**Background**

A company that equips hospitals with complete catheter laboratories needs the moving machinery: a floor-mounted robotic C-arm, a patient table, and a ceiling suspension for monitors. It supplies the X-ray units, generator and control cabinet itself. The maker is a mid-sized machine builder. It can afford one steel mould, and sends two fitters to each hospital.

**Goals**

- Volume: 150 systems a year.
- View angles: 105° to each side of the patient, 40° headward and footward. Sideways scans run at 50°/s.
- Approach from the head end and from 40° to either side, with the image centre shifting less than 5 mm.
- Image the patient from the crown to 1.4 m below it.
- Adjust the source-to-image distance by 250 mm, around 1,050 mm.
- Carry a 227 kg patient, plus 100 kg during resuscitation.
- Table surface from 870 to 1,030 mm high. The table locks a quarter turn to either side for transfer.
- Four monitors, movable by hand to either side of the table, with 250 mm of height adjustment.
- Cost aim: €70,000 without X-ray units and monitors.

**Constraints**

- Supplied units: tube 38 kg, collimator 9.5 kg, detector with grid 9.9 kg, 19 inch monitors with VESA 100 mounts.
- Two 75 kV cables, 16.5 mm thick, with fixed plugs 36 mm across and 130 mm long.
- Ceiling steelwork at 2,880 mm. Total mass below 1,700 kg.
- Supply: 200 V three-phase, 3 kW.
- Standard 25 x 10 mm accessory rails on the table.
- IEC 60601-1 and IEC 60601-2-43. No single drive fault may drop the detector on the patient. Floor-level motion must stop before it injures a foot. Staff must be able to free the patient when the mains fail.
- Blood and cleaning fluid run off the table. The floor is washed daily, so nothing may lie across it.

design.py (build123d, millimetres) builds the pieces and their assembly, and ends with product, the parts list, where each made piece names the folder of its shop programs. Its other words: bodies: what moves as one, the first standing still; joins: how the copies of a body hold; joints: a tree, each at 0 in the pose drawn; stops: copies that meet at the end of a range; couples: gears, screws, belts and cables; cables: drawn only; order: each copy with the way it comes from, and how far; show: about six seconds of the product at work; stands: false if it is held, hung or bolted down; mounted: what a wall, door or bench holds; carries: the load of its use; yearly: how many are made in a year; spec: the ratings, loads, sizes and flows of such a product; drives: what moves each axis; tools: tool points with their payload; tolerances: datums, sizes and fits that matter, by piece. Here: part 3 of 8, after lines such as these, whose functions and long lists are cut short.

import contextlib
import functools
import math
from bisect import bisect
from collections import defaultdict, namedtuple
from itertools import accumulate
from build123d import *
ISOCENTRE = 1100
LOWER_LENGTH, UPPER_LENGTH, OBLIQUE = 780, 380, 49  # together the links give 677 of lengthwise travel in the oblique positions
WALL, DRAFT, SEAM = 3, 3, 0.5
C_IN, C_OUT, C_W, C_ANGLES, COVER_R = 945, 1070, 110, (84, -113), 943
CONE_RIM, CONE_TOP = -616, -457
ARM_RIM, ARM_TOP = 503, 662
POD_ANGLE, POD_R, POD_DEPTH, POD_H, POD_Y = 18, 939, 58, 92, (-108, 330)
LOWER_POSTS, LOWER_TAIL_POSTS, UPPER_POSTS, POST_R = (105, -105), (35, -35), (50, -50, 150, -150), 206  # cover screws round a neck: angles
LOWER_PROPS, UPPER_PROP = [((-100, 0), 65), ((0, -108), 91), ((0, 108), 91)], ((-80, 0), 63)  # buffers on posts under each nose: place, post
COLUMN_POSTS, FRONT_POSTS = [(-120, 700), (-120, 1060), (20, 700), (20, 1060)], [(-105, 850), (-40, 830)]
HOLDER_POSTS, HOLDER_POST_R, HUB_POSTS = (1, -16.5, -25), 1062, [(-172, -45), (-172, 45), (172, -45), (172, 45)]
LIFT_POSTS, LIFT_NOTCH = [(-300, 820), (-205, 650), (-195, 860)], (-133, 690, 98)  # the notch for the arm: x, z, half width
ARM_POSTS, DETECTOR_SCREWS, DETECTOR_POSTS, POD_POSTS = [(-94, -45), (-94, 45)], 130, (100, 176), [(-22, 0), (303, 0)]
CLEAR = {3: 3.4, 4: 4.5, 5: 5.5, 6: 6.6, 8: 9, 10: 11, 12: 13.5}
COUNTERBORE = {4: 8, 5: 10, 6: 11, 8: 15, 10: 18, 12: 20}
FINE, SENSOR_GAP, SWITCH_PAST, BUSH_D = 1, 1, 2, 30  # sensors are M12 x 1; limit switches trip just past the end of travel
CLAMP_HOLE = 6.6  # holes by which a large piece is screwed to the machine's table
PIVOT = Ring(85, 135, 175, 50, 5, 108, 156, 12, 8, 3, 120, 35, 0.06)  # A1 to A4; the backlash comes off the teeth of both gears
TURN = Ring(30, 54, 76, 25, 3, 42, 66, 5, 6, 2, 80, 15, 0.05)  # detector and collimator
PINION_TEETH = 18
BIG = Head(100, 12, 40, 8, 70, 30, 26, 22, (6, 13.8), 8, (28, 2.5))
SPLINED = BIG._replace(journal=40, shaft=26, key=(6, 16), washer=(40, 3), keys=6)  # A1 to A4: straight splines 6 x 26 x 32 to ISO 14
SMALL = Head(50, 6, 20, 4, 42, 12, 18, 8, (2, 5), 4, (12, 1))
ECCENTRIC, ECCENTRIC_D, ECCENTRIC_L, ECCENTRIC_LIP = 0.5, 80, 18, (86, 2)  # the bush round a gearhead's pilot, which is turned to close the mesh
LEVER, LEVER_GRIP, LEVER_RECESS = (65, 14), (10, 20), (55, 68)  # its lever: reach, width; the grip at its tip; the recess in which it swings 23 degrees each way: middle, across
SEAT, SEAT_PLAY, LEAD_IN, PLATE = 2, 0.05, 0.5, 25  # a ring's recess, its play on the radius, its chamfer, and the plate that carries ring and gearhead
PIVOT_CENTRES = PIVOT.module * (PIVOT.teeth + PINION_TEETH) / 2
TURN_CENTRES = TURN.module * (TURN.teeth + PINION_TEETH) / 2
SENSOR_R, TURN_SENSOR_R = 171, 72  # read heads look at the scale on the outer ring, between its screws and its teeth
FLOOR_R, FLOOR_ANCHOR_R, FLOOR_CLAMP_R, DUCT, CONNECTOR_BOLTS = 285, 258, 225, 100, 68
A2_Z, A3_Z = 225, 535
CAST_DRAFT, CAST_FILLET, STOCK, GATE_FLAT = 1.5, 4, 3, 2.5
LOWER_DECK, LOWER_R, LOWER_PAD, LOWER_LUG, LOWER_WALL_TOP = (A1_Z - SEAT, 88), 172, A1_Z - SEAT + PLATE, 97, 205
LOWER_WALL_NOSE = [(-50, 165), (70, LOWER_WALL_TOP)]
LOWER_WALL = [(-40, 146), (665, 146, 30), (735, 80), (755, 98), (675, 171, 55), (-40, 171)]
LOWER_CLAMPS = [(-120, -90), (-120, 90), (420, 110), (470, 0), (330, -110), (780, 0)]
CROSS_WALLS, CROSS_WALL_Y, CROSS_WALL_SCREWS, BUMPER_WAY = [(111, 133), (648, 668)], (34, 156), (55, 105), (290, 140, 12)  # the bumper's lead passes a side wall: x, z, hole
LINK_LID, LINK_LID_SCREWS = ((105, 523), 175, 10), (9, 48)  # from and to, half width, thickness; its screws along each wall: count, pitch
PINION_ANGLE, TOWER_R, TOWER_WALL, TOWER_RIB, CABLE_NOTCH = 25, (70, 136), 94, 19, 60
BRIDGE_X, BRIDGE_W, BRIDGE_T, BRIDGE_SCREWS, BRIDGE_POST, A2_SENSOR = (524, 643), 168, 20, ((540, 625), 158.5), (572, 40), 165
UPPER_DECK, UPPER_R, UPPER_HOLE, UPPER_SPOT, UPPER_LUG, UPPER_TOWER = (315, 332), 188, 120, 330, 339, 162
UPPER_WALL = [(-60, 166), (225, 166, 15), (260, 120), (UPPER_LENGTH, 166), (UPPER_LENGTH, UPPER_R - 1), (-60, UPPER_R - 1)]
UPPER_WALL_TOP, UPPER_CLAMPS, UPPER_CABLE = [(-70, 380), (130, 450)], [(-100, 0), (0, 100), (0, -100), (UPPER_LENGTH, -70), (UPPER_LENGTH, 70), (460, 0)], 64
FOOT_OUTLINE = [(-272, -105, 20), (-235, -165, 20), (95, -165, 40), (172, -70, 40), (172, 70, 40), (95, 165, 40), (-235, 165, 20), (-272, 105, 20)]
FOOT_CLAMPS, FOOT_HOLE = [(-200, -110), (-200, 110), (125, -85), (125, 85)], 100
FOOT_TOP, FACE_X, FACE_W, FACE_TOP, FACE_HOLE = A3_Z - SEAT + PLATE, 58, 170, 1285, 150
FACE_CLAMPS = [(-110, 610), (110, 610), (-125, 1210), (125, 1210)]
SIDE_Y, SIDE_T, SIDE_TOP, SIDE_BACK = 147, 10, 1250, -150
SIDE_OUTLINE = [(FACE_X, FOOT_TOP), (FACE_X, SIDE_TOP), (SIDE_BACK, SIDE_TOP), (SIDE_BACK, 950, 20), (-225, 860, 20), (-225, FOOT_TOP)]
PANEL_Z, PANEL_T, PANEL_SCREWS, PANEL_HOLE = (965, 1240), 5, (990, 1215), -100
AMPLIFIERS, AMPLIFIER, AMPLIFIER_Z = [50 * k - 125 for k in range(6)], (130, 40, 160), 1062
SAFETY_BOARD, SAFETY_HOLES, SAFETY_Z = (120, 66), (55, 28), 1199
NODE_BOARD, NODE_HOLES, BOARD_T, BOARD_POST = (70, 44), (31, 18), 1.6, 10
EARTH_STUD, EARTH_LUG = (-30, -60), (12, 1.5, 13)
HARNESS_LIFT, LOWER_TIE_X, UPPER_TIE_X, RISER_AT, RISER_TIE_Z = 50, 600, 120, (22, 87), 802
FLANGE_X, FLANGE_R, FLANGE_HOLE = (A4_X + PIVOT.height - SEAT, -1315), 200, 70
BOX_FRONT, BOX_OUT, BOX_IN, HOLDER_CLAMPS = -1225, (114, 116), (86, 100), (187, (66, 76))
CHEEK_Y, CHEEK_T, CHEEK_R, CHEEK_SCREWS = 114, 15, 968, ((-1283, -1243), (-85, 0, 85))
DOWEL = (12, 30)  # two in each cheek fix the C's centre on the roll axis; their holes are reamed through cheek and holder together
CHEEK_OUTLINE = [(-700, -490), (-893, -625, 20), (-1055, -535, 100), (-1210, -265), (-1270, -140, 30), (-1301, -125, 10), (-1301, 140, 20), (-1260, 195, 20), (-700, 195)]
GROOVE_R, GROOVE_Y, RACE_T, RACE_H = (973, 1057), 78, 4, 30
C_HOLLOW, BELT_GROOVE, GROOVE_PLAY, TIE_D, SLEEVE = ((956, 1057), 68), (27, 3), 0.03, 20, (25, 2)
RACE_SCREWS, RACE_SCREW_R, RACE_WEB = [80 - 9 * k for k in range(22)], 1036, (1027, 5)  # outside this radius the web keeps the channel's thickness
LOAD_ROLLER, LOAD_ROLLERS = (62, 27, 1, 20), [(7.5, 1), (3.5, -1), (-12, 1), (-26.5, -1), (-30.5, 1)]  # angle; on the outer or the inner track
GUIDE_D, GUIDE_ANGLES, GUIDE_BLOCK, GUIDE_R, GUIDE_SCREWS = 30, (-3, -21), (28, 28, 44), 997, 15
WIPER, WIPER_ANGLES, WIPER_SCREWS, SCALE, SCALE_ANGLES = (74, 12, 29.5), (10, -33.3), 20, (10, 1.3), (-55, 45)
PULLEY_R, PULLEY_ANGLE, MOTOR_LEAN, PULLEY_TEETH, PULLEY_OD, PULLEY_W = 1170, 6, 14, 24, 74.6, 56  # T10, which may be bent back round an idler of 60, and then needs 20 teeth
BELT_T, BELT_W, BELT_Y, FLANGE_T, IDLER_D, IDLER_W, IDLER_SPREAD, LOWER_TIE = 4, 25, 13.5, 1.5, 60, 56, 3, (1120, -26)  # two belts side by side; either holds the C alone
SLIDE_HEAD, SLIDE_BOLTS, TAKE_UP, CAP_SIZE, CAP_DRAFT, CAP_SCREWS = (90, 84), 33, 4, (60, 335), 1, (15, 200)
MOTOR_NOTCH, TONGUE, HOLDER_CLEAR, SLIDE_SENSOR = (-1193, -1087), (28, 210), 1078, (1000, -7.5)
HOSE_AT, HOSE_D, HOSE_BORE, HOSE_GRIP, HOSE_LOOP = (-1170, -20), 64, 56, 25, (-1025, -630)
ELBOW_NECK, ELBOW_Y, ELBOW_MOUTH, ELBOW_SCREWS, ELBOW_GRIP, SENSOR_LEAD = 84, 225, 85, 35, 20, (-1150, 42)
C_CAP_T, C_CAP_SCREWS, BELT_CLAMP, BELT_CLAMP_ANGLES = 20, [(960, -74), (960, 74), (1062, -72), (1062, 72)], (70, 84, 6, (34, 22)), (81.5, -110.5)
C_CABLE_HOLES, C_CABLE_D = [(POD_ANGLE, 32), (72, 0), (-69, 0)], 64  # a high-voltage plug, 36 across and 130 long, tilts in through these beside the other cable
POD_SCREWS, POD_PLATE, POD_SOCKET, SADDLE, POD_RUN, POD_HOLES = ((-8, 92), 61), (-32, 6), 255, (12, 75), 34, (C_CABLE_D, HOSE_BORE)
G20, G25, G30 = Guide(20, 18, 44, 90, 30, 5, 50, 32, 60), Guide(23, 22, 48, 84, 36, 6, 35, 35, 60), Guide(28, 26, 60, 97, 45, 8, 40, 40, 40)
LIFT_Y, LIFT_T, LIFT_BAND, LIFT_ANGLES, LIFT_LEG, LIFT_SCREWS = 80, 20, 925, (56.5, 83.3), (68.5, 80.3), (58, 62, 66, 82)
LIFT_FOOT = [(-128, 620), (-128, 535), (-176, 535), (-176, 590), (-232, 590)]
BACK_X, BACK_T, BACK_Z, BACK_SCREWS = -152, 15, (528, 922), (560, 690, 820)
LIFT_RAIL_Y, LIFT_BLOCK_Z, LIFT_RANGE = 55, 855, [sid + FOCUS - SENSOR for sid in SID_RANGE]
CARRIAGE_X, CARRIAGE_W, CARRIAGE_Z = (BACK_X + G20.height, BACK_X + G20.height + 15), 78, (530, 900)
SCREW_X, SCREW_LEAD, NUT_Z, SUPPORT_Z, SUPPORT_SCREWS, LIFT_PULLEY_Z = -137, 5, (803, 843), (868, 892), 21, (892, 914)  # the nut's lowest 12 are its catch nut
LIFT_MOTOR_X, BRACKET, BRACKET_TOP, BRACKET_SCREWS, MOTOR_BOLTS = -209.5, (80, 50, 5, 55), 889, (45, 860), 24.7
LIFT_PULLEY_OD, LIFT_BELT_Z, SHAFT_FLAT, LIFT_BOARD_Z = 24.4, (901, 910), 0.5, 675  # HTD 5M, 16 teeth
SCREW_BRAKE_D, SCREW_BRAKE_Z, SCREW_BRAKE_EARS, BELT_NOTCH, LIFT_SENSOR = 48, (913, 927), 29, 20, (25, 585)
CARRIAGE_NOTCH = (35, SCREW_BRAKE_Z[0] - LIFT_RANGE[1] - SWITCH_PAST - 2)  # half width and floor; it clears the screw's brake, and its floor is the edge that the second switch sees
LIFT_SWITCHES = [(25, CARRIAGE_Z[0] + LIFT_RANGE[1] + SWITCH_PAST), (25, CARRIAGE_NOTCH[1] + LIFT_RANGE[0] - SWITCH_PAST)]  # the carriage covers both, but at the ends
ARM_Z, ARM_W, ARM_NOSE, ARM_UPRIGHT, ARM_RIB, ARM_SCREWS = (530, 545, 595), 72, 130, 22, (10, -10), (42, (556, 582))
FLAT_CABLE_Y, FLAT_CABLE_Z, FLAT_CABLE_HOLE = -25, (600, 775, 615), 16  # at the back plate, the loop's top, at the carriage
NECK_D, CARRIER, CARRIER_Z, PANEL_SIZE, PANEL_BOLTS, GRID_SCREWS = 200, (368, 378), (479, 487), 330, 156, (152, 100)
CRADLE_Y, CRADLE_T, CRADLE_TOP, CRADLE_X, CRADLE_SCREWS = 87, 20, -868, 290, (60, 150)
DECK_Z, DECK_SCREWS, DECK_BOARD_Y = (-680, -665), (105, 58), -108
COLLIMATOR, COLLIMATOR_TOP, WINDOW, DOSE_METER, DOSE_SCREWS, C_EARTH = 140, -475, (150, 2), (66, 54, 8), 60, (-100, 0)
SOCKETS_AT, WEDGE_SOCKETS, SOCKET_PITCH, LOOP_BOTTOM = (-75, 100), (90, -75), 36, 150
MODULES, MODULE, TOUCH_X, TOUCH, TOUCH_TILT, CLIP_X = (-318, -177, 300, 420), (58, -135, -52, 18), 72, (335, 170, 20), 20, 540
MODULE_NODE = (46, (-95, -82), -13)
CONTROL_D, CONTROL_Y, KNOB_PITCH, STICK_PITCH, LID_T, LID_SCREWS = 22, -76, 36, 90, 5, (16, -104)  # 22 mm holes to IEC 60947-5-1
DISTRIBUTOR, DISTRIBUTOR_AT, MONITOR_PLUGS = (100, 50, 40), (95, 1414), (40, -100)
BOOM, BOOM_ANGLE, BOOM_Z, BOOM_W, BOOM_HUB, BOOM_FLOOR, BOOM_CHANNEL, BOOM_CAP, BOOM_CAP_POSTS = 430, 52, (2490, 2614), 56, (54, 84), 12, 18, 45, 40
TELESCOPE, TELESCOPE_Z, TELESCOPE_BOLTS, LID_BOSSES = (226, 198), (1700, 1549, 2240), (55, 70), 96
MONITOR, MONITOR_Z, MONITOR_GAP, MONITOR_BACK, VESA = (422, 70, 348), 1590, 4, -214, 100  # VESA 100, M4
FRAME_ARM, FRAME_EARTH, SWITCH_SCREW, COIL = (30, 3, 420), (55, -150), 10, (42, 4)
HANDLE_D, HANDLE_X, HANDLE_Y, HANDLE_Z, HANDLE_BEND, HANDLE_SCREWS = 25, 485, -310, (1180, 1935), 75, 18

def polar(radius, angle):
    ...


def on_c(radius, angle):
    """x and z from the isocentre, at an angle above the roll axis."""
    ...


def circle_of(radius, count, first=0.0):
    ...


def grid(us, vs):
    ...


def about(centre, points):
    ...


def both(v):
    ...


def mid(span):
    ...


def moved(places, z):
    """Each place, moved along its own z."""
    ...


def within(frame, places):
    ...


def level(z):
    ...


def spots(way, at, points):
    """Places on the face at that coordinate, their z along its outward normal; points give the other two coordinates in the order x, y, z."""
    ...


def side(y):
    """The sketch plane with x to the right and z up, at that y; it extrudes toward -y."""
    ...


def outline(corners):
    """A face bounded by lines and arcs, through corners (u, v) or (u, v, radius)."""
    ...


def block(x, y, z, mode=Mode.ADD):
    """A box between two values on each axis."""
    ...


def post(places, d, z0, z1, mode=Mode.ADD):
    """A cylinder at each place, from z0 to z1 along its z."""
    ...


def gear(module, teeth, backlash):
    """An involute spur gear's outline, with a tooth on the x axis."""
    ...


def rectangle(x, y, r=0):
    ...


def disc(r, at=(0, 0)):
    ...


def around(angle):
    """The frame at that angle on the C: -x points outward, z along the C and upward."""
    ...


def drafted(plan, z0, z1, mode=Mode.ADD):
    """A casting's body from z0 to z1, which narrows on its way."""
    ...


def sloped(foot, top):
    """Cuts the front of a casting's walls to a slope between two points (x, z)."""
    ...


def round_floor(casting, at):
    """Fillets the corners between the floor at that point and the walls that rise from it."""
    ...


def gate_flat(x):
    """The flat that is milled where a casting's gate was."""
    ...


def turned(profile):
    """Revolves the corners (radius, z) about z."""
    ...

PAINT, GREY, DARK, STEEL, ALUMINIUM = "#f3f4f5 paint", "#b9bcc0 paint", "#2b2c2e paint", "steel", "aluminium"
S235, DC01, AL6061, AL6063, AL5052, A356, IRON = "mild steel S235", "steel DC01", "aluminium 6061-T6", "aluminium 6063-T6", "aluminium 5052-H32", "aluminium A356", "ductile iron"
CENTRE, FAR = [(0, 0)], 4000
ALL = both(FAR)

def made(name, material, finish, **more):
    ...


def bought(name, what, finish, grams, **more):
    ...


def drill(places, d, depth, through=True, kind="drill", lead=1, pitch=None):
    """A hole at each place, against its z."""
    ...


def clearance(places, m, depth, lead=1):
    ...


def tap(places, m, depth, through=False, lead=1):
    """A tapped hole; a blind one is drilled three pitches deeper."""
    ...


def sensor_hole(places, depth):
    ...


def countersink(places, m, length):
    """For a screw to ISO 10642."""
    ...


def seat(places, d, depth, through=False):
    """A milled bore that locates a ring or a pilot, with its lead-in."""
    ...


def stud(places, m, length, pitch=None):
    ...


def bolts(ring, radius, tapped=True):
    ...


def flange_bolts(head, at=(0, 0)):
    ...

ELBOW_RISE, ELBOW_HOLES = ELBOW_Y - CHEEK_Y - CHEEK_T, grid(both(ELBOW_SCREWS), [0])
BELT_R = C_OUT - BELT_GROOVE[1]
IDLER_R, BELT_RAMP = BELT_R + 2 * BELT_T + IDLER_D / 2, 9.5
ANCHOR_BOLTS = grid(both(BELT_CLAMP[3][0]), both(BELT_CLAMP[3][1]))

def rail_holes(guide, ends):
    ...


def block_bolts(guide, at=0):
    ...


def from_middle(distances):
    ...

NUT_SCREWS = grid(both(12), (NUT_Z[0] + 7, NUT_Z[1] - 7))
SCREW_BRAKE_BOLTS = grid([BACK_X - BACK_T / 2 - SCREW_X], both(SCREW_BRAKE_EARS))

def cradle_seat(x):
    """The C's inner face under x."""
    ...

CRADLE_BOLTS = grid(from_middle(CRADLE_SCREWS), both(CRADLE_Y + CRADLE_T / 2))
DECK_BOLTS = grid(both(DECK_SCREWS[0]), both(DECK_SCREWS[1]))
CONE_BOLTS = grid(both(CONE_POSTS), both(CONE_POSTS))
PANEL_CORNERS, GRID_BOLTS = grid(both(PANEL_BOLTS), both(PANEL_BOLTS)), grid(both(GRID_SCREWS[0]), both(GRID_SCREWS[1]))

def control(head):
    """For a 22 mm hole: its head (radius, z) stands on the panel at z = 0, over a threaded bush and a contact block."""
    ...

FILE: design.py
@bought("Stop button", "emergency stop button with two break contacts for a 22 mm hole", "#c4161c plastic", 70)
def make_stop_button():
    return control([(24, 0), (24, 3), (15, 5), (15, 10), (20, 12), (20, 22, 7)])


@bought("Push key", "push button 24 V for a 22 mm hole", "white plastic", 30)
def make_push_key():
    return control([(15, 0), (15, 6, 2)])


@bought("Module node", "potted input node 24 V, eight channels on RS-485, with terminals for the stop loop, self-adhesive", DARK, 50)
def make_module_node():
    half, across, top = MODULE_NODE
    with BuildPart() as unit:
        block(both(half), across, (MODULE[2] + WALL, top))
    return unit.part


@bought("Control nut", "ring nut M22 x 1 of a panel control", "black plastic", 3)
def make_control_nut():
    with BuildPart() as nut:
        with BuildSketch():
            RegularPolygon(13.5, 8, major_radius=False)
        extrude(amount=5)
        tap(spots("+z", 5, CENTRE), CONTROL_D, 5, True)
    return nut.part


TOUCH_BOLTS = grid(both(37.5), both(37.5))  # VESA 75


@bought("Touch panel", "touch panel 24 V 12 W, 12 inch, VESA 75", "#1d2126 plastic", 1400)
def make_touch_panel():
    length, width, t = TOUCH
    with BuildPart() as unit:
        extrude(rectangle(both(length / 2), both(width / 2), 10), t)
        extrude(level(t) * rectangle((10 - length / 2, length / 2 - 75), both(width / 2 - 10), 3), -1, mode=Mode.SUBTRACT)
        extrude(level(t) * rectangle((length / 2 - 58, length / 2 - 14), (25, 65), 5), 4)
        post([(length / 2 - 36, -45)], 16, t, t + 2)
        block((length / 2 - 68, length / 2 - 66), both(width), (t - 3, t), Mode.SUBTRACT)  # the seam between screen and key strip
        tap(spots("-z", 0, TOUCH_BOLTS), 4, 10)
    return unit.part


SOCKET_SCREWS = grid(both(1.6 * SOCKET_PITCH), [0])


@bought("Socket panel", "panel with three keyed 12-pin sockets", DARK, 120)
def make_socket_panel():
    with BuildPart() as unit:
        extrude(rectangle(both(1.8 * SOCKET_PITCH), both(16), 4), 2)
        post(grid((-SOCKET_PITCH, 0, SOCKET_PITCH), [0]), 22, -5, 16)
        clearance(spots("+z", 2, SOCKET_SCREWS), 3, 2)
    return unit.part


VESA_BOLTS = grid(both(VESA / 2), both(VESA / 2))


@bought("Monitor", "19 inch medical LCD monitor 100 V 60 W, VESA 100", "#0b0b0c plastic", 6500)
def make_monitor():
    """Its back lies at y = 0, and it looks to -y."""
    width, depth, height = MONITOR
    with BuildPart() as unit:
        extrude(side(24 - depth) * rectangle(both(width / 2), both(height / 2), 5), 24)
        extrude(side(0) * rectangle(both(width / 2 - 35), both(height / 2 - 35), 20), depth - 24)
        extrude(side(2 - depth) * rectangle(both(188), both(151)), 2, mode=Mode.SUBTRACT)
        tap(spots("+y", 0, VESA_BOLTS), 4, 10)
    return unit.part


DISTRIBUTOR_BOLTS = grid([0], both(DISTRIBUTOR[1] / 2 + 6))


@bought("Mains distributor", "medical mains distributor 100 V 4 A, fused, with four locking IEC 60320 outlets", "white plastic", 280)
def make_mains_distributor():
    long, wide, high = DISTRIBUTOR
    with BuildPart() as unit:
        extrude(rectangle(both(long / 2), both(wide / 2), 4), high)
        extrude(rectangle(both(15), both(wide / 2 + 12), 4), 2)
        clearance(spots("+z", 2, DISTRIBUTOR_BOLTS), 4, 2)
    return unit.part


LIFTING_COLUMN = "telescopic lifting column 24 V 120 W, 1500 N, stroke 330, self-locking, with cable duct"

TELESCOPE_TOP_BOLTS, TELESCOPE_FOOT_BOLTS = (grid(both(v), both(v)) for v in TELESCOPE_BOLTS)


@bought("Telescope sleeve", LIFTING_COLUMN, PAINT, 14000)
def make_telescope_sleeve():
    (outer, inner), bottom = TELESCOPE, TELESCOPE_Z[0]
    with BuildPart() as sleeve:
        with BuildSketch(level(bottom)):
            RectangleRounded(outer, outer, 24)
            with PolarLocations(outer / 2, 4), GridLocations(0, 110, 1, 2):
                Rectangle(5, 6, mode=Mode.SUBTRACT)
        extrude(amount=BOOM_Z[0] - bottom)
        extrude(level(bottom) * rectangle(both(inner / 2 + 0.1), both(inner / 2 + 0.1), 12), BOOM_Z[0] - bottom - 25, mode=Mode.SUBTRACT)
        drill(spots("+z", BOOM_Z[0], CENTRE), 50, 25)
        tap(spots("+z", BOOM_Z[0], TELESCOPE_TOP_BOLTS), 8, 18)
    return sleeve.part


@bought("Telescope tube", LIFTING_COLUMN, PAINT, 9000)
def make_telescope_tube():
    inner, (_, bottom, top) = TELESCOPE[1], TELESCOPE_Z
    with BuildPart() as tube:
        extrude(level(bottom) * rectangle(both(inner / 2), both(inner / 2), 12), top - bottom)
        post(CENTRE, 120, bottom, top, Mode.SUBTRACT)
        tap(spots("-z", bottom, TELESCOPE_FOOT_BOLTS), 6, 15)
    return tube.part


@bought("Star knob", "star knob 63 with M8 stud", "black plastic", 50)
def make_star_knob():
    with BuildPart() as knob:
        turned([(0, 0), (13, 0), (13, 16), (31.5, 22), (31.5, 38, 5), (0, 38)])
        post(circle_of(38, 6), 24, 16, 38, Mode.SUBTRACT)
        stud([Pos()], 8, 12)
    return knob.part


HANDLE_BORE = HANDLE_D / 2 - 2  # of a 25 x 2 tube


def tube_end(shank, length):
    turned([(0, -20), *shank, (HANDLE_D / 2 + 1, 0), (HANDLE_D / 2 + 1, length, 3), (0, length)])


@bought("Handle switch", "rocker switch 24 V for the end of a 25 x 2 tube", "white plastic", 35)
def make_handle_switch():
    with BuildPart() as switch:
        tube_end([(HANDLE_BORE - 0.15, z) for z in (-20, 0)], 55)
        tap(spots("+y", HANDLE_BORE - 0.15, [(0, -SWITCH_SCREW)]), 3, 7)
    return switch.part


@bought("Handle plug", "ribbed plug for a 25 x 2 tube", "white plastic", 5)
def make_handle_plug():
    core, rib = HANDLE_BORE - 1.5, HANDLE_BORE + 0.04  # the ribs as they lie in the tube; free, they are 1 wider
    with BuildPart() as plug:
        tube_end([at for z in (-20, -14, -8) for at in ((core, z), (rib, z + 2), (rib, z + 4), (core, z + 4))] + [(core, 0)], 6)
    return plug.part


# ======== The stand: floor plate and links

ELBOW = (LOWER_LENGTH, 0)  # A2 on the lower link
A1_PINION, A2_PINION = polar(PIVOT_CENTRES, PINION_ANGLE), (LOWER_LENGTH - polar(PIVOT_CENTRES, PINION_ANGLE)[0], -polar(PIVOT_CENTRES, PINION_ANGLE)[1])
BRIDGE_Z = A2_Z - PLATE + SEAT
TOWER_TOP = A3_Z - PIVOT.height + SEAT
CONNECTOR_SCREWS = circle_of(CONNECTOR_BOLTS, 4, 45)


def neck_posts(length, angles):
    return about((length, 0), [polar(POST_R, a) for a in angles])


def motor_seat(way, at, centre, head, thick):
    """The bore for a gearhead's pilot, and its four tapped holes."""
    seat(spots(way, at, [centre]), head.pilot, thick, True)
    tap(spots(way, at, flange_bolts(head, centre)), head.bolt, thick, True)


def bush_centre(pinion_at, lever, reach=ECCENTRIC):
    """The middle of an eccentric bush's seat: beside the pinion, toward the lever, so that turning the bush moves the pinion toward the ring or from it."""
    return pinion_at[0] + reach * lever[0], pinion_at[1] + reach * lever[1]


def bush_seat(way, at, centre, lever, thick):
    """The bore for a gearhead's eccentric bush, the recesses for its lip and lever, and the gearhead's four tapped holes."""
    (lip, t), middle = ECCENTRIC_LIP, [bush_centre(centre, lever)]
    seat(spots(way, at, middle), lip, t)
    seat(spots(way, at, [bush_centre(centre, lever, LEVER_RECESS[0])]), LEVER_RECESS[1], t)
    seat(moved(spots(way, at, middle), -t), ECCENTRIC_D, thick - t, True)
    tap(spots(way, at, flange_bolts(SPLINED, centre)), SPLINED.bolt, thick, True)


@made("Floor plate", S235, GREY)
def make_floor_plate():
    with BuildPart() as plate:
        extrude(disc(FLOOR_R) - disc(DUCT / 2), PLATE)
        seat(spots("+z", PLATE, CENTRE), 2 * (PIVOT.outer + SEAT_PLAY), SEAT)
        tap(spots("+z", PLATE - SEAT, bolts(PIVOT, PIVOT.outer_bolts)), PIVOT.bolt, PLATE - SEAT, True)
        tap(spots("+z", PLATE - SEAT, CONNECTOR_SCREWS), 5, 12)
        drill(spots("+z", PLATE, circle_of(FLOOR_ANCHOR_R, 8)), 18, PLATE)  # for M16 floor anchors
        drill(spots("+z", PLATE, circle_of(FLOOR_CLAMP_R, 4, 45)), CLAMP_HOLE, PLATE, kind="clamp")
    return plate.part


LOWER_LUGS = neck_posts(LOWER_LENGTH, LOWER_POSTS + LOWER_TAIL_POSTS)
A1_SENSOR = polar(SENSOR_R, -PINION_ANGLE)
BRIDGE_BOLTS = grid(BRIDGE_SCREWS[0], both(BRIDGE_SCREWS[1]))
LINK_LID_TOP, MOTOR_PAD = BRIDGE_Z + LINK_LID[2], BIG.flange / 2 + 1
LINK_LID_BOLTS = (grid([mid(CROSS_WALLS[0]) + k * LINK_LID_SCREWS[1] for k in range(LINK_LID_SCREWS[0])], both(BRIDGE_SCREWS[1]))
                  + grid([mid(CROSS_WALLS[0])], from_middle(CROSS_WALL_SCREWS)))
A1_LEVER, A2_LEVER, COLUMN_LEVER = (0, -1), (0, 1), (0, -1)  # the way that each eccentric bush's lever points


def ear(centre, tip, half):
    """A strip from the centre, round at its tip."""
    reach = Vector(tip) - Vector(centre)
    return Pos(*centre) * Rot(0, 0, math.degrees(math.atan2(reach.Y, reach.X))) * outline([(0, -half), (reach.length + half, -half, half - 1), (reach.length + half, half, half - 1), (0, half)])


def other_side(corners):
    return [(x, -y, *r) for x, y, *r in corners[::-1]]


def symmetric(half):
    return outline(other_side(half) + half)


@functools.cache
def lower_casting():
    """A trough between two cross walls, which lid and motor bridge close to a box; a pad over A1 and a ribbed tower under A2. Its machined faces carry stock."""
    bottom, deck = LOWER_DECK
    top = A2_Z + SEAT + STOCK
    with BuildPart() as casting:
        drafted(disc(LOWER_R), bottom, deck)
        drafted(rectangle((0, LOWER_LENGTH - 60), both(LOWER_WALL[0][1] + 10)), bottom, deck)
        for lug in LOWER_LUGS:
            drafted(ear(ELBOW, lug, 19), bottom, deck)
            drafted(disc(13, lug), deck, LOWER_LUG + STOCK)
        for wall in (LOWER_WALL, other_side(LOWER_WALL)):
            drafted(outline(wall), bottom, LOWER_WALL_TOP)
        for x, way in grid(CROSS_WALLS, (-1, 1)):
            drafted(rectangle(x, sorted(way * y for y in CROSS_WALL_Y)), deck, LOWER_WALL_TOP)
        sloped(*LOWER_WALL_NOSE)
        drafted(disc(TOWER_R[1], ELBOW), bottom, deck)
        drafted(disc(TOWER_WALL, ELBOW), deck, top)
        for boss in about(ELBOW, bolts(PIVOT, PIVOT.inner_bolts)):
            drafted(ear(ELBOW, boss, TOWER_RIB), deck, top)
        drafted(disc(PIVOT.race - 8), deck, LOWER_PAD + STOCK)
        drafted(rectangle((CROSS_WALLS[0][0] + 2, A1_PINION[0] + MOTOR_PAD), (A1_PINION[1] - MOTOR_PAD, CROSS_WALL_Y[1]), 8), deck, LOWER_PAD + STOCK)
        drafted(disc(TOWER_R[0]), LOWER_PAD + STOCK, bottom, Mode.SUBTRACT)
        drafted(disc(TOWER_R[0], ELBOW), top, deck, Mode.SUBTRACT)
        drafted(rectangle((LOWER_LENGTH - TOWER_R[1] - 20, LOWER_LENGTH - 30), both(CABLE_NOTCH / 2)), top, deck, Mode.SUBTRACT)
        round_floor(casting, (LOWER_LENGTH / 2, 0, deck))
    return casting.part


@made("Lower link", IRON, GREY)
def make_lower_link():
    bottom, deck = LOWER_DECK
    with BuildPart() as link:
        add(lower_casting())
        gate_flat(GATE_FLAT - LOWER_R)
        block((-PIVOT.race, CROSS_WALLS[0][0] - 1), both(LOWER_WALL[0][1] - 2), (LOWER_PAD, LOWER_PAD + STOCK), Mode.SUBTRACT)
        extrude(level(LOWER_PAD) * rectangle((A1_PINION[0] - MOTOR_PAD, A1_PINION[0] + BIG.flange), (0, A1_PINION[1] + MOTOR_PAD + 4), 10), STOCK, mode=Mode.SUBTRACT)
        post(LOWER_LUGS, 30, LOWER_LUG, LOWER_LUG + STOCK, Mode.SUBTRACT)
        block((0, BRIDGE_X[1] + 2), ALL, (BRIDGE_Z, LOWER_WALL_TOP), Mode.SUBTRACT)
        spigot, top = PIVOT.bore - SEAT_PLAY, A2_Z + SEAT
        revolve(Pos(*ELBOW) * (Plane.XZ * outline([(0, top), (spigot - LEAD_IN, top), (spigot, top - LEAD_IN), (spigot, A2_Z), (PIVOT.outer, A2_Z), (PIVOT.outer, top + 10), (0, top + 10)])), Axis(ELBOW, (0, 0, 1)), mode=Mode.SUBTRACT)
        seat(spots("-z", bottom, CENTRE), 2 * (PIVOT.race + SEAT_PLAY), SEAT)
        clearance(spots("+z", LOWER_PAD, bolts(PIVOT, PIVOT.inner_bolts)), PIVOT.bolt, PLATE)
        bush_seat("+z", LOWER_PAD, A1_PINION, A1_LEVER, PLATE)
        sensor_hole(spots("+z", deck, [A1_SENSOR]), deck - bottom)
        tap(spots("+z", deck, [(LOWER_TIE_X, 0)]), 5, deck - bottom, True)
        tap(spots("+z", A2_Z, about(ELBOW, bolts(PIVOT, PIVOT.inner_bolts))), PIVOT.bolt, 24)
        tap(spots("+z", BRIDGE_Z, BRIDGE_BOLTS + LINK_LID_BOLTS), 8, 18)
        drill(spots("-y", -LOWER_WALL[-1][1], [BUMPER_WAY[:2]]), BUMPER_WAY[2], LOWER_WALL[-1][1] - LOWER_WALL[0][1])
        tap(spots("+z", LOWER_LUG, LOWER_LUGS), 8, 15)
        tap(spots("+z", LOWER_PAD, [at for at, _ in LOWER_PROPS]), 6, 12)
        drill(spots("+z", deck, LOWER_CLAMPS), CLAMP_HOLE, deck - bottom, kind="clamp")
    return link.part


@made("Link lid", S235, GREY)
def make_link_lid():
    """Closes the lower link to a box, which twists 0.2 mrad under 1 kN m. Its screws pass the shear of 4.6 kN m by friction, 2.7 kN each."""
    x, half, t = LINK_LID
    with BuildPart() as lid:
        extrude(level(BRIDGE_Z) * rectangle(x, both(half), 5), t)
        countersink(spots("+z", LINK_LID_TOP, LINK_LID_BOLTS), 8, t)
    return lid.part


A2_READ_HEAD = about(ELBOW, [polar(SENSOR_R, A2_SENSOR)])


@made("Motor bridge", S235, GREY)
def make_motor_bridge():
    with BuildPart() as bridge:
        extrude(level(BRIDGE_Z) * rectangle((BRIDGE_X[0], BRIDGE_X[1]), both(BRIDGE_W), 5), BRIDGE_T)
        bush_seat("-z", BRIDGE_Z, A2_PINION, A2_LEVER, BRIDGE_T)
        clearance(spots("+z", BRIDGE_Z + BRIDGE_T, BRIDGE_BOLTS), 8, BRIDGE_T)
        sensor_hole(spots("+z", BRIDGE_Z + BRIDGE_T, A2_READ_HEAD), BRIDGE_T)
        tap(spots("+z", BRIDGE_Z + BRIDGE_T, [BRIDGE_POST]), 8, BRIDGE_T, True)
    return bridge.part


WRIST = (UPPER_LENGTH, 0)  # A3 on the upper link
UPPER_LUGS = neck_posts(UPPER_LENGTH, UPPER_POSTS)
UPPER_BOTTOM, UPPER_RUN = A2_Z + PIVOT.height - SEAT, UPPER_DECK[1] + HARNESS_LIFT


@functools.cache
def upper_casting():
    """A hub on A2, a channel, and a tower under A3; it parts at the deck's underside."""
    under, deck = UPPER_DECK
    with BuildPart() as casting:
        for wall in (UPPER_WALL, other_side(UPPER_WALL)):
            drafted(outline(wall), under, UPPER_WALL_TOP[1][1])
        sloped(*UPPER_WALL_TOP)
        drafted(disc(UPPER_R), under, UPPER_BOTTOM)
        drafted(disc(UPPER_R), under, deck)
        drafted(rectangle((0, UPPER_LENGTH), both(UPPER_WALL[0][1] + 10)), under, deck)
        drafted(disc(UPPER_R, WRIST), under, TOWER_TOP)
        drafted(disc(UPPER_TOWER, WRIST), TOWER_TOP, deck, Mode.SUBTRACT)
        for boss in about(WRIST, bolts(PIVOT, PIVOT.outer_bolts)):
            drafted(disc(20, boss), deck, TOWER_TOP)
        for lug in UPPER_LUGS:
            drafted(ear(WRIST, lug, 16) - disc(UPPER_TOWER + 10, WRIST), under, deck)
            drafted(disc(11, lug), deck, UPPER_LUG)
        drafted(disc(UPPER_HOLE / 2), deck, UPPER_BOTTOM, Mode.SUBTRACT)
        drafted(disc(PIVOT.race - 10), UPPER_BOTTOM, under, Mode.SUBTRACT)
        round_floor(casting, (*WRIST, deck))
    return casting.part


@made("Upper link", IRON, GREY)
def make_upper_link():
    under, deck = UPPER_DECK
    with BuildPart() as link:
        add(upper_casting())
        gate_flat(GATE_FLAT - UPPER_R)
        seat(spots("-z", UPPER_BOTTOM, CENTRE), 2 * (PIVOT.outer + SEAT_PLAY), SEAT)
        seat(spots("+z", TOWER_TOP, [WRIST]), 2 * (PIVOT.outer + SEAT_PLAY), SEAT)
        clearance(spots("+z", deck, bolts(PIVOT, PIVOT.outer_bolts)), PIVOT.bolt, deck - UPPER_BOTTOM)
        drill(spots("+z", deck, bolts(PIVOT, PIVOT.outer_bolts)), COUNTERBORE[PIVOT.bolt], deck - UPPER_SPOT, False, "flat")
        tap(spots("+z", TOWER_TOP - SEAT, about(WRIST, bolts(PIVOT, PIVOT.outer_bolts))), PIVOT.bolt, 24)
        tap(spots("+z", UPPER_LUG, UPPER_LUGS), 8, 15)
        tap(spots("+z", deck, UPPER_PROP[:1]), 6, 11)
        tap(spots("+z", deck, [(UPPER_TIE_X, 0)]), 5, 8)
        drill(spots("-x", UPPER_LENGTH - UPPER_R, [(0, UPPER_RUN)]), UPPER_CABLE, 35)
        drill(spots("+z", deck, UPPER_CLAMPS), CLAMP_HOLE, deck - under, kind="clamp")
    return link.part


def pinion(ring, head):
    """Case-hardened, on a keyed or splined shaft."""
    with BuildPart() as part:
        extrude(gear(ring.module, PINION_TEETH, ring.backlash), ring.face)
        post(CENTRE, head.shaft, 0, ring.face, Mode.SUBTRACT)
        chamfer(part.edges().filter_by(GeomType.CIRCLE).filter_by(lambda e: abs(e.radius - head.shaft / 2) < 0.01 and e.is_closed), LEAD_IN)
        with PolarLocations(0, head.keys):
            block((0, head.key[1]), both(head.key[0] / 2), (0, ring.face), Mode.SUBTRACT)
    return part.part


@made("Pinion", "case-hardening steel 16MnCr5", STEEL)
def make_pinion():
    return pinion(PIVOT, SPLINED)


@made("Small pinion", "case-hardening steel 16MnCr5", STEEL)
def make_small_pinion():
    return pinion(TURN, SMALL)


# ======== The column: a weldment of five plates, x from A3
# The seats of both rings and both gearheads are milled after welding, square to each other.

A3_PINION, A4_PINION = (-PIVOT_CENTRES, 0), (0, ISOCENTRE - PIVOT_CENTRES)
A3_SENSOR, A4_SENSOR, RISER_TIE = polar(SENSOR_R, 135), (0, ISOCENTRE + SENSOR_R), [(RISER_AT[0], RISER_TIE_Z)]
SIDE_OUT, PANEL_BACK, PANEL_BOLTS_AT = SIDE_Y + SIDE_T, SIDE_BACK - PANEL_T, grid(both(SIDE_Y + SIDE_T / 2), PANEL_SCREWS)


def front_posts(way):
    return [(-way * y, z) for y, z in FRONT_POSTS]


@made("Column foot", S235, GREY)
def make_column_foot():
    with BuildPart() as foot:
        extrude(level(FOOT_TOP) * (outline(FOOT_OUTLINE) - disc(FOOT_HOLE / 2)), -PLATE)
        seat(spots("-z", FOOT_TOP - PLATE, CENTRE), 2 * (PIVOT.race + SEAT_PLAY), SEAT)
        clearance(spots("+z", FOOT_TOP, bolts(PIVOT, PIVOT.inner_bolts)), PIVOT.bolt, PLATE)
        bush_seat("+z", FOOT_TOP, A3_PINION, COLUMN_LEVER, PLATE)
        sensor_hole(spots("+z", FOOT_TOP, [A3_SENSOR]), PLATE)
        tap(spots("+z", FOOT_TOP, [EARTH_STUD]), 5, 12)
        drill(spots("+z", FOOT_TOP, FOOT_CLAMPS), CLAMP_HOLE, PLATE, kind="clamp")
    return foot.part


@made("Column face", S235, GREY)
def make_column_face():
    front, hub = FACE_X + PLATE, (0, ISOCENTRE)
    with BuildPart() as face:
        extrude(Plane.YZ.offset(FACE_X) * (outline([(FACE_W - 8, FOOT_TOP), (FACE_W, ISOCENTRE), (FACE_W, FACE_TOP - 30, 30), (60, FACE_TOP, 30), (-60, FACE_TOP, 30), (-FACE_W, FACE_TOP - 30, 30), (-FACE_W, ISOCENTRE), (8 - FACE_W, FOOT_TOP)]) - disc(FACE_HOLE / 2, hub)), PLATE)
        seat(spots("+x", front, [hub]), 2 * (PIVOT.race + SEAT_PLAY), SEAT)
        tap(spots("+x", front - SEAT, about(hub, bolts(PIVOT, PIVOT.inner_bolts))), PIVOT.bolt, PLATE - SEAT, True)
        bush_seat("-x", FACE_X, A4_PINION, COLUMN_LEVER[::-1], PLATE)
        sensor_hole(spots("+x", front, [A4_SENSOR]), PLATE)
        tap(spots("+x", front, front_posts(-1) + front_posts(1)), 5, 11)
        drill(spots("+x", front, FACE_CLAMPS), CLAMP_HOLE, PLATE, kind="clamp")
    return face.part


@made("Column side", S235, GREY)
def make_column_side():
    with BuildPart() as plate:
        extrude(side(0) * outline(SIDE_OUTLINE), SIDE_T / 2, both=True)
        tap(spots("-y", -SIDE_T / 2, COLUMN_POSTS + RISER_TIE), 5, SIDE_T, True)
        tap(spots("-x", SIDE_BACK, grid([0], PANEL_SCREWS)), 5, 12)
    return plate.part


@made("Column top", S235, GREY)
def make_column_top():
    with BuildPart() as plate:
        extrude(level(SIDE_TOP - SIDE_T) * rectangle((SIDE_BACK, FACE_X), both(SIDE_Y)), SIDE_T)
    return plate.part


AMPLIFIER_BOLTS = grid(AMPLIFIERS, (AMPLIFIER_Z - AMPLIFIER[2] / 2 - 8, AMPLIFIER_Z + AMPLIFIER[2] / 2 + 8))


def board_holes(holes, at=(0, 0)):
    return about(at, grid(both(holes[0]), both(holes[1])))


@made("Amplifier panel", AL5052, ALUMINIUM)
def make_amplifier_panel():
    """Carries the amplifiers and the safety board on its back, where a hand reaches their plugs once the covers are off."""
    back = PANEL_BACK
    with BuildPart() as panel:
        extrude(Plane.YZ.offset(back) * (rectangle(both(SIDE_OUT), PANEL_Z, 5) - disc(BUSH_D / 2, (PANEL_HOLE, SAFETY_Z))), PANEL_T)
        clearance(spots("-x", back, PANEL_BOLTS_AT), 5, PANEL_T)
        tap(spots("-x", back, AMPLIFIER_BOLTS), 4, PANEL_T, True)
        tap(spots("-x", back, board_holes(SAFETY_HOLES, (0, SAFETY_Z))), 3, PANEL_T, True)
    return panel.part


def bare_board(size, holes):
    with BuildPart() as board:
        with BuildSketch():
            Rectangle(*size)
            with Locations(*board_holes(holes)):
                Circle(1.6, mode=Mode.SUBTRACT)
        extrude(amount=BOARD_T)
    return board.part


@made("Safety board", "FR4", "green")
def make_safety_board():
    return bare_board(SAFETY_BOARD, SAFETY_HOLES)


@made("Node board", "FR4", "green")
def make_node_board():
    return bare_board(NODE_BOARD, NODE_HOLES)


# ======== The holder, x and z from the isocentre

CHEEK_OUT, CHEEK_BOLTS, CHEEK_DOWELS = CHEEK_Y + CHEEK_T, grid(*CHEEK_SCREWS), grid([mid(CHEEK_SCREWS[0])], CHEEK_SCREWS[1][::2])
RACE_R = (GROOVE_R[0] + RACE_T, GROOVE_R[1] - RACE_T)
ROLLER_AT = [on_c(RACE_R[way > 0] - way * LOAD_ROLLER[0] / 2, angle) for angle, way in LOAD_ROLLERS]
TIE_AT = [on_c(IDLER_R, PULLEY_ANGLE + a) for a in both(IDLER_SPREAD)] + [on_c(*LOWER_TIE)]
PULLEY_AT = on_c(PULLEY_R, PULLEY_ANGLE)
MOTOR_FRAME = Pos(PULLEY_AT[0], 0, PULLEY_AT[1]) * Rot(0, MOTOR_LEAN, 0)  # z along the slide's motor
HOLDER_SPACERS = [on_c(HOLDER_POST_R, a) for a in HOLDER_POSTS]
ELBOW_BOLTS = about(HOSE_AT, ELBOW_HOLES)
ALONG_X = Plane.YZ.location


def on_side(way, y, points):
    """Places on the near (-1) or far (1) face at that distance from the middle."""
    return spots("+y" if way > 0 else "-y", way * y, points)


def guide_screws(way):
    return [at for angle in GUIDE_ANGLES for at in within(around(angle), on_side(way, CHEEK_OUT, grid([-GUIDE_R], both(GUIDE_SCREWS))))]


def wiper_screws(way):
    return [at for angle in WIPER_ANGLES for at in within(around(angle), on_side(way, CHEEK_OUT, grid([v - mid(GROOVE_R) for v in both(WIPER_SCREWS)], [0])))]


def cap_screws(way, y):
    return within(MOTOR_FRAME, on_side(way, y, grid(both(CAP_SCREWS[0]), CAP_SCREWS[1:])))


SLIDE_MOTOR_BOLTS = within(MOTOR_FRAME, on_side(1, CHEEK_OUT, grid(both(SLIDE_BOLTS), both(SLIDE_BOLTS))))


@functools.cache
def holder_casting():
    """With z along the roll axis: a flange and a box, open at the front."""
    back, front = FLANGE_X
    with BuildPart() as casting:
        drafted(disc(FLANGE_R), back, front + STOCK)
        drafted(rectangle(both(BOX_OUT[0] + 2 * STOCK), both(BOX_OUT[1] + 2 * STOCK), 14), front, BOX_FRONT)
        drafted(rectangle(both(BOX_IN[0]), both(BOX_IN[1]), 25), BOX_FRONT, front, Mode.SUBTRACT)
        drafted(disc(FLANGE_HOLE), front, back, Mode.SUBTRACT)
        round_floor(casting, (*HOLDER_CLAMPS[1], front))
    return casting.part


@made("Holder", A356, GREY)
def make_holder():
    back, front = FLANGE_X
    with BuildPart() as holder:
        add(holder_casting())
        gate_flat(GATE_FLAT - FLANGE_R)
        extrude(level(front) * (disc(FLANGE_R + 5) - rectangle(both(BOX_OUT[0]), both(BOX_OUT[1]), 10)), BOX_FRONT - front, (0, 0, 1), mode=Mode.SUBTRACT)
        seat(spots("-z", back, CENTRE), 2 * (PIVOT.outer + SEAT_PLAY), SEAT)
        clearance(spots("+z", front, bolts(PIVOT, PIVOT.outer_bolts)), PIVOT.bolt, front - back)
        tap(spots("+z", front, HUB_POSTS), 5, 11)
        tap(within(ALONG_X.inverse(), on_side(-1, CHEEK_Y, CHEEK_BOLTS) + on_side(1, CHEEK_Y, CHEEK_BOLTS)), 10, BOX_OUT[0] - BOX_IN[0] + 10, True)
        drill(within(ALONG_X.inverse(), on_side(-1, CHEEK_Y, CHEEK_DOWELS) + on_side(1, CHEEK_Y, CHEEK_DOWELS)), DOWEL[0], BOX_OUT[0] - BOX_IN[0] + 10, kind="ream")
        drill(spots("-z", back, circle_of(HOLDER_CLAMPS[0], 4, 45) + board_holes(HOLDER_CLAMPS[1])), CLAMP_HOLE, front + STOCK - back, kind="clamp")
    return holder.part


def cheek(way):
    """A side plate with holes for the rollers' studs, and a tongue for the motor cap."""
    tongue = Pos(*PULLEY_AT) * Rot(0, 0, -MOTOR_LEAN) * rectangle(both(TONGUE[0]), (0, TONGUE[1]), 10)
    extrude(side(way * (CHEEK_Y + CHEEK_T / 2)) * (outline(CHEEK_OUTLINE) + tongue - disc(CHEEK_R)).face(), CHEEK_T / 2, both=True)
    drill(on_side(way, CHEEK_OUT, ROLLER_AT), LOAD_ROLLER[3], CHEEK_T, kind="ream")
    drill(on_side(way, CHEEK_OUT, CHEEK_DOWELS), DOWEL[0], CHEEK_T, kind="ream")
    clearance(on_side(way, CHEEK_OUT, CHEEK_BOLTS + TIE_AT), 10, CHEEK_T)
    clearance(guide_screws(way), 6, CHEEK_T)
    clearance(wiper_screws(way), 4, CHEEK_T)
    tap(on_side(way, CHEEK_OUT, HOLDER_SPACERS) + cap_screws(way, CHEEK_OUT), 5, CHEEK_T, True)


@made("Near cheek", S235, GREY)
def make_near_cheek():
    with BuildPart() as plate:
        cheek(-1)
    return plate.part


@made("Far cheek", S235, GREY)
def make_far_cheek():
    with BuildPart() as plate:
        cheek(1)
        post(on_side(1, CHEEK_OUT, [HOSE_AT]), HOSE_BORE, -CHEEK_T, 0, Mode.SUBTRACT)
        with BuildSketch(*SLIDE_MOTOR_BOLTS):  # the gearmotor shifts in these slots to tension the belt
            SlotCenterToCenter(2 * TAKE_UP, CLEAR[10])
        extrude(amount=-CHEEK_T, mode=Mode.SUBTRACT)
        drill(on_side(1, CHEEK_OUT, [SENSOR_LEAD]), 12, CHEEK_T)
        tap(on_side(1, CHEEK_OUT, ELBOW_BOLTS), 5, CHEEK_T, True)
        sensor_hole(on_side(1, CHEEK_OUT, [on_c(*SLIDE_SENSOR)]), CHEEK_T)
    return plate.part


@made("Holder tie", "steel C45", STEEL)
def make_holder_tie():
    """Spaces the cheeks; two of the three carry the belt's idlers."""
    with BuildPart() as tie:
        post(CENTRE, TIE_D, -CHEEK_Y, CHEEK_Y)
        tap(spots("+z", CHEEK_Y, CENTRE) + spots("-z", -CHEEK_Y, CENTRE), 10, 24)
    return tie.part


@made("Idler sleeve", AL6061, ALUMINIUM)
def make_idler_sleeve():
    with BuildPart() as sleeve:
        extrude(disc(SLEEVE[0] / 2) - disc(SLEEVE[0] / 2 - SLEEVE[1]), CHEEK_Y - IDLER_W / 2)
    return sleeve.part


GUIDE_LIFT = CHEEK_Y - GROOVE_Y - RACE_T - GUIDE_D / 2


@made("Guide block", AL6061, ALUMINIUM)
def make_guide_block():
    """Stands on a cheek; x points away from the isocentre."""
    deep, high, long = GUIDE_BLOCK
    with BuildPart() as part:
        block(both(deep / 2), both(long / 2), (0, high))
        tap(spots("+x", deep / 2, [(0, GUIDE_LIFT)]), 12, deep, True)
        tap(spots("-z", 0, grid([0], both(GUIDE_SCREWS))), 6, 14)
    return part.part


@made("Wiper", "acetal (POM)", "white plastic")
def make_wiper():
    """Fills the raceway before the first roller, and keeps dirt and fingers out."""
    wide, t, high = WIPER
    with BuildPart() as wiper:
        extrude(side(0) * rectangle(both(wide / 2), (0, high), 2), t / 2, both=True)
        tap(spots("-z", 0, grid(both(WIPER_SCREWS), [0])), 4, 12)
    return wiper.part


# ======== The C

C_SPAN, C_MIDDLE = C_ANGLES[0] - C_ANGLES[1], mid(C_ANGLES)
C_ENDS = [around(C_ANGLES[0]), around(C_ANGLES[1]) * Rot(180, 0, 0)]
C_END_BOLTS = [(-r, y) for r, y in C_CAP_SCREWS]
POD_FRAME = around(POD_ANGLE) * Plane((-POD_R, 0, 0), (0, 1, 0), (1, 0, 0)).location
POD_BOLTS = grid(POD_SCREWS[0], both(POD_SCREWS[1]))


def radial(radius, angles, ys, outward=False):
    """Places on the C at that radius, which look to the isocentre or away from it."""
    return [at for a in angles for at in within(around(a), spots("-x" if outward else "+x", -radius, grid(ys, [0])))]


def race_screws(way, y):
    return on_side(way, y, [on_c(RACE_SCREW_R, a) for a in RACE_SCREWS])


BELT_ANCHORS = radial(C_OUT, BELT_CLAMP_ANGLES, [0], True)


def c_section(stock=0):
    """Hollow, with a groove for a raceway in each side and one for the belts in its back. The side grooves are milled after bending."""
    (inner, outer), (belt, _) = (GROOVE_R[0] - GROOVE_PLAY + stock, GROOVE_R[1] + GROOVE_PLAY - stock), BELT_GROOVE
    half = [(-C_IN, C_W, 6), (-inner, C_W), (-inner, GROOVE_Y), (-outer, GROOVE_Y), (-outer, C_W), (-C_OUT, C_W, 6), (-C_OUT, belt, 1), (-BELT_R, belt)]
    return (outline(half + other_side(half)) - rectangle((-C_HOLLOW[0][1], -C_HOLLOW[0][0]), both(C_HOLLOW[1]), 4)).face()

@made("C beam", AL6063, PAINT)
def make_c_beam():
    with BuildPart() as beam:
        revolve(around(C_ANGLES[1]) * c_section(), Axis.Y, C_SPAN)
        tap(race_screws(-1, GROOVE_Y) + race_screws(1, GROOVE_Y), 6, GROOVE_Y - C_HOLLOW[1], True)
        tap([at for end in C_ENDS for at in within(end, spots("+z", 0, C_END_BOLTS))], 6, 18)
        tap([at for anchor in BELT_ANCHORS for at in within(anchor, spots("+z", 0, ANCHOR_BOLTS))], 6, C_OUT - C_HOLLOW[0][1], True)
        tap(radial(C_IN, LIFT_SCREWS, both(LIFT_Y + LIFT_T / 2)), 8, 18)
        tap([Pos(x, y, cradle_seat(x)) for x, y in CRADLE_BOLTS], 8, 16, lead=2)
        saddle = POD_R - math.sqrt(C_IN**2 - POD_SCREWS[1] ** 2)
        tap(within(POD_FRAME, spots("+z", saddle, POD_BOLTS[:2])), 6, C_HOLLOW[0][0] - C_IN + 1, True)
        tap(within(POD_FRAME, spots("+z", saddle, POD_BOLTS[2:])), 6, 15)
        drill([at for a, y in C_CABLE_HOLES for at in radial(C_IN, [a], [y])], C_CABLE_D, C_HOLLOW[0][0] - C_IN + 1)
    return beam.part


@made("Raceway", "steel C45", "#6a6c70 steel")
def make_raceway():
    """A channel that lines the near groove; the far one is the same, turned over. Its flanges are milled inside and out after bending, and are bonded in the milled groove."""
    with BuildPart() as race:
        room = [rectangle((-r, -RACE_R[0]), (-C_W, -GROOVE_Y - t)) for r, t in ((RACE_WEB[0], RACE_T), (RACE_R[1], RACE_WEB[1]))]
        section = rectangle((-GROOVE_R[1], -GROOVE_R[0]), (-GROOVE_Y - RACE_H, -GROOVE_Y)) - room
        revolve(around(C_ANGLES[1]) * section.face(), Axis.Y, C_SPAN)
        countersink(race_screws(-1, GROOVE_Y + RACE_WEB[1]), 6, RACE_WEB[1])
    return race.part


@made("C end cap", AL6061, GREY)
def make_c_end_cap():
    with BuildPart() as cap:
        extrude(rectangle((-C_OUT, -C_IN), both(C_W), 6), C_CAP_T)
        countersink(spots("+z", C_CAP_T, C_END_BOLTS), 6, C_CAP_T)
    return cap.part


@made("Belt clamp", AL6061, ALUMINIUM)
def make_belt_clamp():
    """Keeps the belts' ends in the anchor's teeth."""
    long, wide, t, _ = BELT_CLAMP
    with BuildPart() as clamp:
        extrude(rectangle(both(wide / 2), both(long / 2), 3), t)
        countersink(spots("+z", t, ANCHOR_BOLTS), 6, t)
    return clamp.part


# ======== Tube end

COLLIMATOR_PINION, COLLIMATOR_SENSOR = (0, TURN_CENTRES), (0, -TURN_SENSOR_R)


@made("Cradle", AL6061, ALUMINIUM)
def make_cradle():
    with BuildPart() as cradle:
        extrude(side(0) * (rectangle(both(CRADLE_X), (-C_OUT, CRADLE_TOP)) & disc(C_IN)).face(), CRADLE_T / 2, both=True)
        clearance(spots("+z", CRADLE_TOP, grid(from_middle(CRADLE_SCREWS), [0])), 8, C_IN + CRADLE_TOP)
    return cradle.part


@made("Collimator deck", AL6061, ALUMINIUM)
def make_collimator_deck():
    under, top = DECK_Z
    with BuildPart() as deck:
        extrude(level(under) * (rectangle(both(DECK_SCREWS[0] + 15), (DECK_BOARD_Y - 26, TURN_CENTRES + 36), 20) - disc(TURN.bore)), top - under)
        drill(spots("+z", top, DECK_BOLTS), CLEAR[6], top - under, kind="clamp")
        countersink(spots("-z", under, bolts(TURN, TURN.inner_bolts)), TURN.bolt, top - under)
        motor_seat("-z", under, COLLIMATOR_PINION, SMALL, top - under)
        sensor_hole(spots("-z", under, [COLLIMATOR_SENSOR]), top - under)
        tap(spots("+z", top, board_holes(NODE_HOLES, (0, DECK_BOARD_Y))), 3, 8)
        tap(spots("+z", top, [C_EARTH]), 5, 10)
    return deck.part


@made("Beam window", "acrylic", "black plastic")
def make_beam_window():
    size, t = WINDOW
    with BuildPart() as window:
        extrude(level(CONE_TOP) * (rectangle(both(size / 2), both(size / 2), 16) - [disc(CLEAR[5] / 2, at) for at in CONE_BOLTS]), t)
    return window.part


# ======== Detector lift

BACK_REAR, DETECTOR_PINION, DETECTOR_SENSOR = BACK_X - BACK_T, (TURN_CENTRES, 0), polar(TURN_SENSOR_R, 165)
BACK_BOLTS = grid([BACK_X - BACK_T / 2], BACK_SCREWS)
SUPPORT_BOLTS, BRACKET_BOLTS = grid(both(SUPPORT_SCREWS), [mid(SUPPORT_Z)]), grid(both(BRACKET_SCREWS[0]), BRACKET_SCREWS[1:])
CARRIAGE_BOLTS = [(y + across, z) for y in both(LIFT_RAIL_Y) for z, across in block_bolts(G20, LIFT_BLOCK_Z)]
ARM_BOLTS, LIFT_MOTOR_BOLTS = grid(both(ARM_SCREWS[0]), ARM_SCREWS[1]), about((LIFT_MOTOR_X, 0), grid(both(MOTOR_BOLTS), both(MOTOR_BOLTS)))


@made("Lift side", AL6061, ALUMINIUM)
def make_lift_side():
    """A band that lies in the C, and a leg that carries the back plate."""
    (first, last), (rear, front) = LIFT_ANGLES, LIFT_LEG
    with BuildPart() as plate:
        with BuildSketch(Plane.XZ):
            with BuildLine():
                ThreePointArc(*(on_c(C_IN, a) for a in (first, rear, last)))
                Line(on_c(C_IN, last), on_c(LIFT_BAND, last))
                ThreePointArc(*(on_c(LIFT_BAND, a) for a in (last, mid((last, front)), front)))
                Polyline(on_c(LIFT_BAND, front), *LIFT_FOOT, on_c(LIFT_BAND, rear))
                ThreePointArc(*(on_c(LIFT_BAND, a) for a in (rear, mid((rear, first)), first)))
                Line(on_c(LIFT_BAND, first), on_c(C_IN, first))
            make_face()
        extrude(amount=LIFT_T / 2, both=True)
        clearance(radial(LIFT_BAND, LIFT_SCREWS, [0]), 8, C_IN - LIFT_BAND)
        clearance(spots("-y", -LIFT_T / 2, BACK_BOLTS), 6, LIFT_T)
        tap(spots("-y", -LIFT_T / 2, LIFT_POSTS), 5, LIFT_T, True)
    return plate.part


@made("Lift back plate", AL6061, ALUMINIUM)
def make_lift_back_plate():
    with BuildPart() as plate:
        extrude(Plane.YZ.offset(BACK_REAR) * (rectangle(both(LIFT_Y), BACK_Z) - rectangle(both(BELT_NOTCH), (LIFT_BELT_Z[0] - 4, FAR), 4)), BACK_T)
        tap(spots("+x", BACK_X, grid(both(LIFT_RAIL_Y), rail_holes(G20, BACK_Z)) + SUPPORT_BOLTS + BRACKET_BOLTS), 5, BACK_T, True)
        sensor_hole(spots("+x", BACK_X, LIFT_SWITCHES + [LIFT_SENSOR]), BACK_T)
        tap(spots("+z", BACK_Z[1], about((SCREW_X, 0), SCREW_BRAKE_BOLTS)), 4, 10)
        drill(spots("+x", BACK_X, [(FLAT_CABLE_Y, FLAT_CABLE_Z[0])]), FLAT_CABLE_HOLE, BACK_T)
        tap(spots("-x", BACK_REAR, board_holes(NODE_HOLES, (0, LIFT_BOARD_Z))), 3, 8)
        tap(on_side(-1, LIFT_Y, BACK_BOLTS) + on_side(1, LIFT_Y, BACK_BOLTS), 6, 13)
    return plate.part


@made("Motor bracket", AL6061, ALUMINIUM)
def make_motor_bracket():
    """Its holes are wide, so that the motor shifts to tension the belt."""
    reach, drop, t, half = BRACKET
    with BuildPart() as bracket:
        block((BACK_REAR - reach, BACK_REAR), both(half), (BRACKET_TOP - t, BRACKET_TOP))
        block((BACK_REAR - t, BACK_REAR), both(half), (BRACKET_TOP - drop, BRACKET_TOP))
        drill(spots("+z", BRACKET_TOP, [(LIFT_MOTOR_X, 0)]), 32, t)
        drill(spots("+z", BRACKET_TOP, LIFT_MOTOR_BOLTS), 5.5, t)
        clearance(spots("-x", BACK_REAR - t, BRACKET_BOLTS), 5, t)
    return bracket.part


@made("Lift carriage", AL6061, PAINT)
def make_lift_carriage():
    rear, front = CARRIAGE_X
    with BuildPart() as plate:
        notch = rectangle(both(CARRIAGE_NOTCH[0]), (CARRIAGE_NOTCH[1], FAR), 4)
        extrude(Plane.YZ.offset(rear) * (rectangle(both(CARRIAGE_W), CARRIAGE_Z, 3) - notch), front - rear)
        countersink(spots("+x", front, CARRIAGE_BOLTS + NUT_SCREWS), 5, front - rear)
        tap(spots("+x", front, ARM_BOLTS), 8, front - rear, True)
        drill(spots("+x", front, [(FLAT_CABLE_Y, FLAT_CABLE_Z[2])]), FLAT_CABLE_HOLE, front - rear)
    return plate.part


def arm_plan():
    return outline([(CARRIAGE_X[1], -ARM_W), (ARM_NOSE, -ARM_W, 44), (ARM_NOSE, ARM_W, 44), (CARRIAGE_X[1], ARM_W)])


def arm_pocket():
    """What is milled away above the arm's deck, between its ribs and before them."""
    upright, rib, far = CARRIAGE_X[1] + ARM_UPRIGHT, ARM_W - ARM_RIB[0], 2 * ARM_NOSE
    half = [(upright, rib, 12), (ARM_RIB[1], rib), (ARM_RIB[1], far), (far, far)]
    return outline(half + other_side(half))


@made("Detector arm", AL6061, ALUMINIUM)
def make_detector_arm():
    under, deck, top = ARM_Z
    with BuildPart() as arm:
        extrude(level(under) * arm_plan(), top - under)
        extrude(level(deck) * arm_pocket(), top - deck, mode=Mode.SUBTRACT)
        seat(spots("+z", deck, CENTRE), 2 * TURN.bore, deck - under, True)
        seat(spots("+z", deck, [DETECTOR_PINION]), SMALL.pilot, deck - under, True)
        tap(spots("-z", under, flange_bolts(SMALL, DETECTOR_PINION)), SMALL.bolt, deck - under, True)
        tap(spots("-z", under, bolts(TURN, TURN.inner_bolts)), TURN.bolt, deck - under, True)
        sensor_hole(spots("-z", under, [DETECTOR_SENSOR]), deck - under)
        clearance(spots("-x", CARRIAGE_X[1], ARM_BOLTS), 8, ARM_UPRIGHT)
        tap(spots("+z", top, ARM_POSTS), 5, 11)
    return arm.part


NECK_TOP, NECK_STEP = ARM_Z[0] - TURN.height, ARM_RIM - 2
DETECTOR_BOLTS, DETECTOR_SPACERS = grid(both(DETECTOR_SCREWS), both(DETECTOR_SCREWS)), board_holes(DETECTOR_POSTS)


@made("Detector neck", AL6061, GREY)
def make_detector_neck():
    with BuildPart() as neck:
        turned([(TURN.bore, CARRIER_Z[1]), (NECK_D / 2, CARRIER_Z[1]), (NECK_D / 2, NECK_STEP - 1), (NECK_D / 2 - 1, NECK_STEP), (TURN.outer, NECK_STEP), (TURN.outer, NECK_TOP), (TURN.bore, NECK_TOP)])
        clearance(spots("+z", NECK_TOP, bolts(TURN, TURN.outer_bolts)), TURN.bolt, NECK_TOP - CARRIER_Z[1])
    return neck.part


@made("Detector carrier", AL6061, ALUMINIUM)
def make_detector_carrier():
    under, top = CARRIER_Z
    with BuildPart() as carrier:
        extrude(level(under) * (rectangle(both(CARRIER[0] / 2), both(CARRIER[1] / 2), 22) - disc(TURN.bore)), top - under)
        clearance(spots("+z", top, bolts(TURN, TURN.outer_bolts)), TURN.bolt, top - under)
        tap(spots("+z", top, PANEL_CORNERS + DETECTOR_BOLTS + DETECTOR_SPACERS), 5, top - under, True)
    return carrier.part


# ======== The stand's covers


def shell(skin, x=ALL, y=ALL, z=ALL):
    """What a box leaves of a skin, hollowed to the wall."""
    add(skin())
    block(x, y, z, Mode.INTERSECT)
    add(skin(WALL), mode=Mode.SUBTRACT)
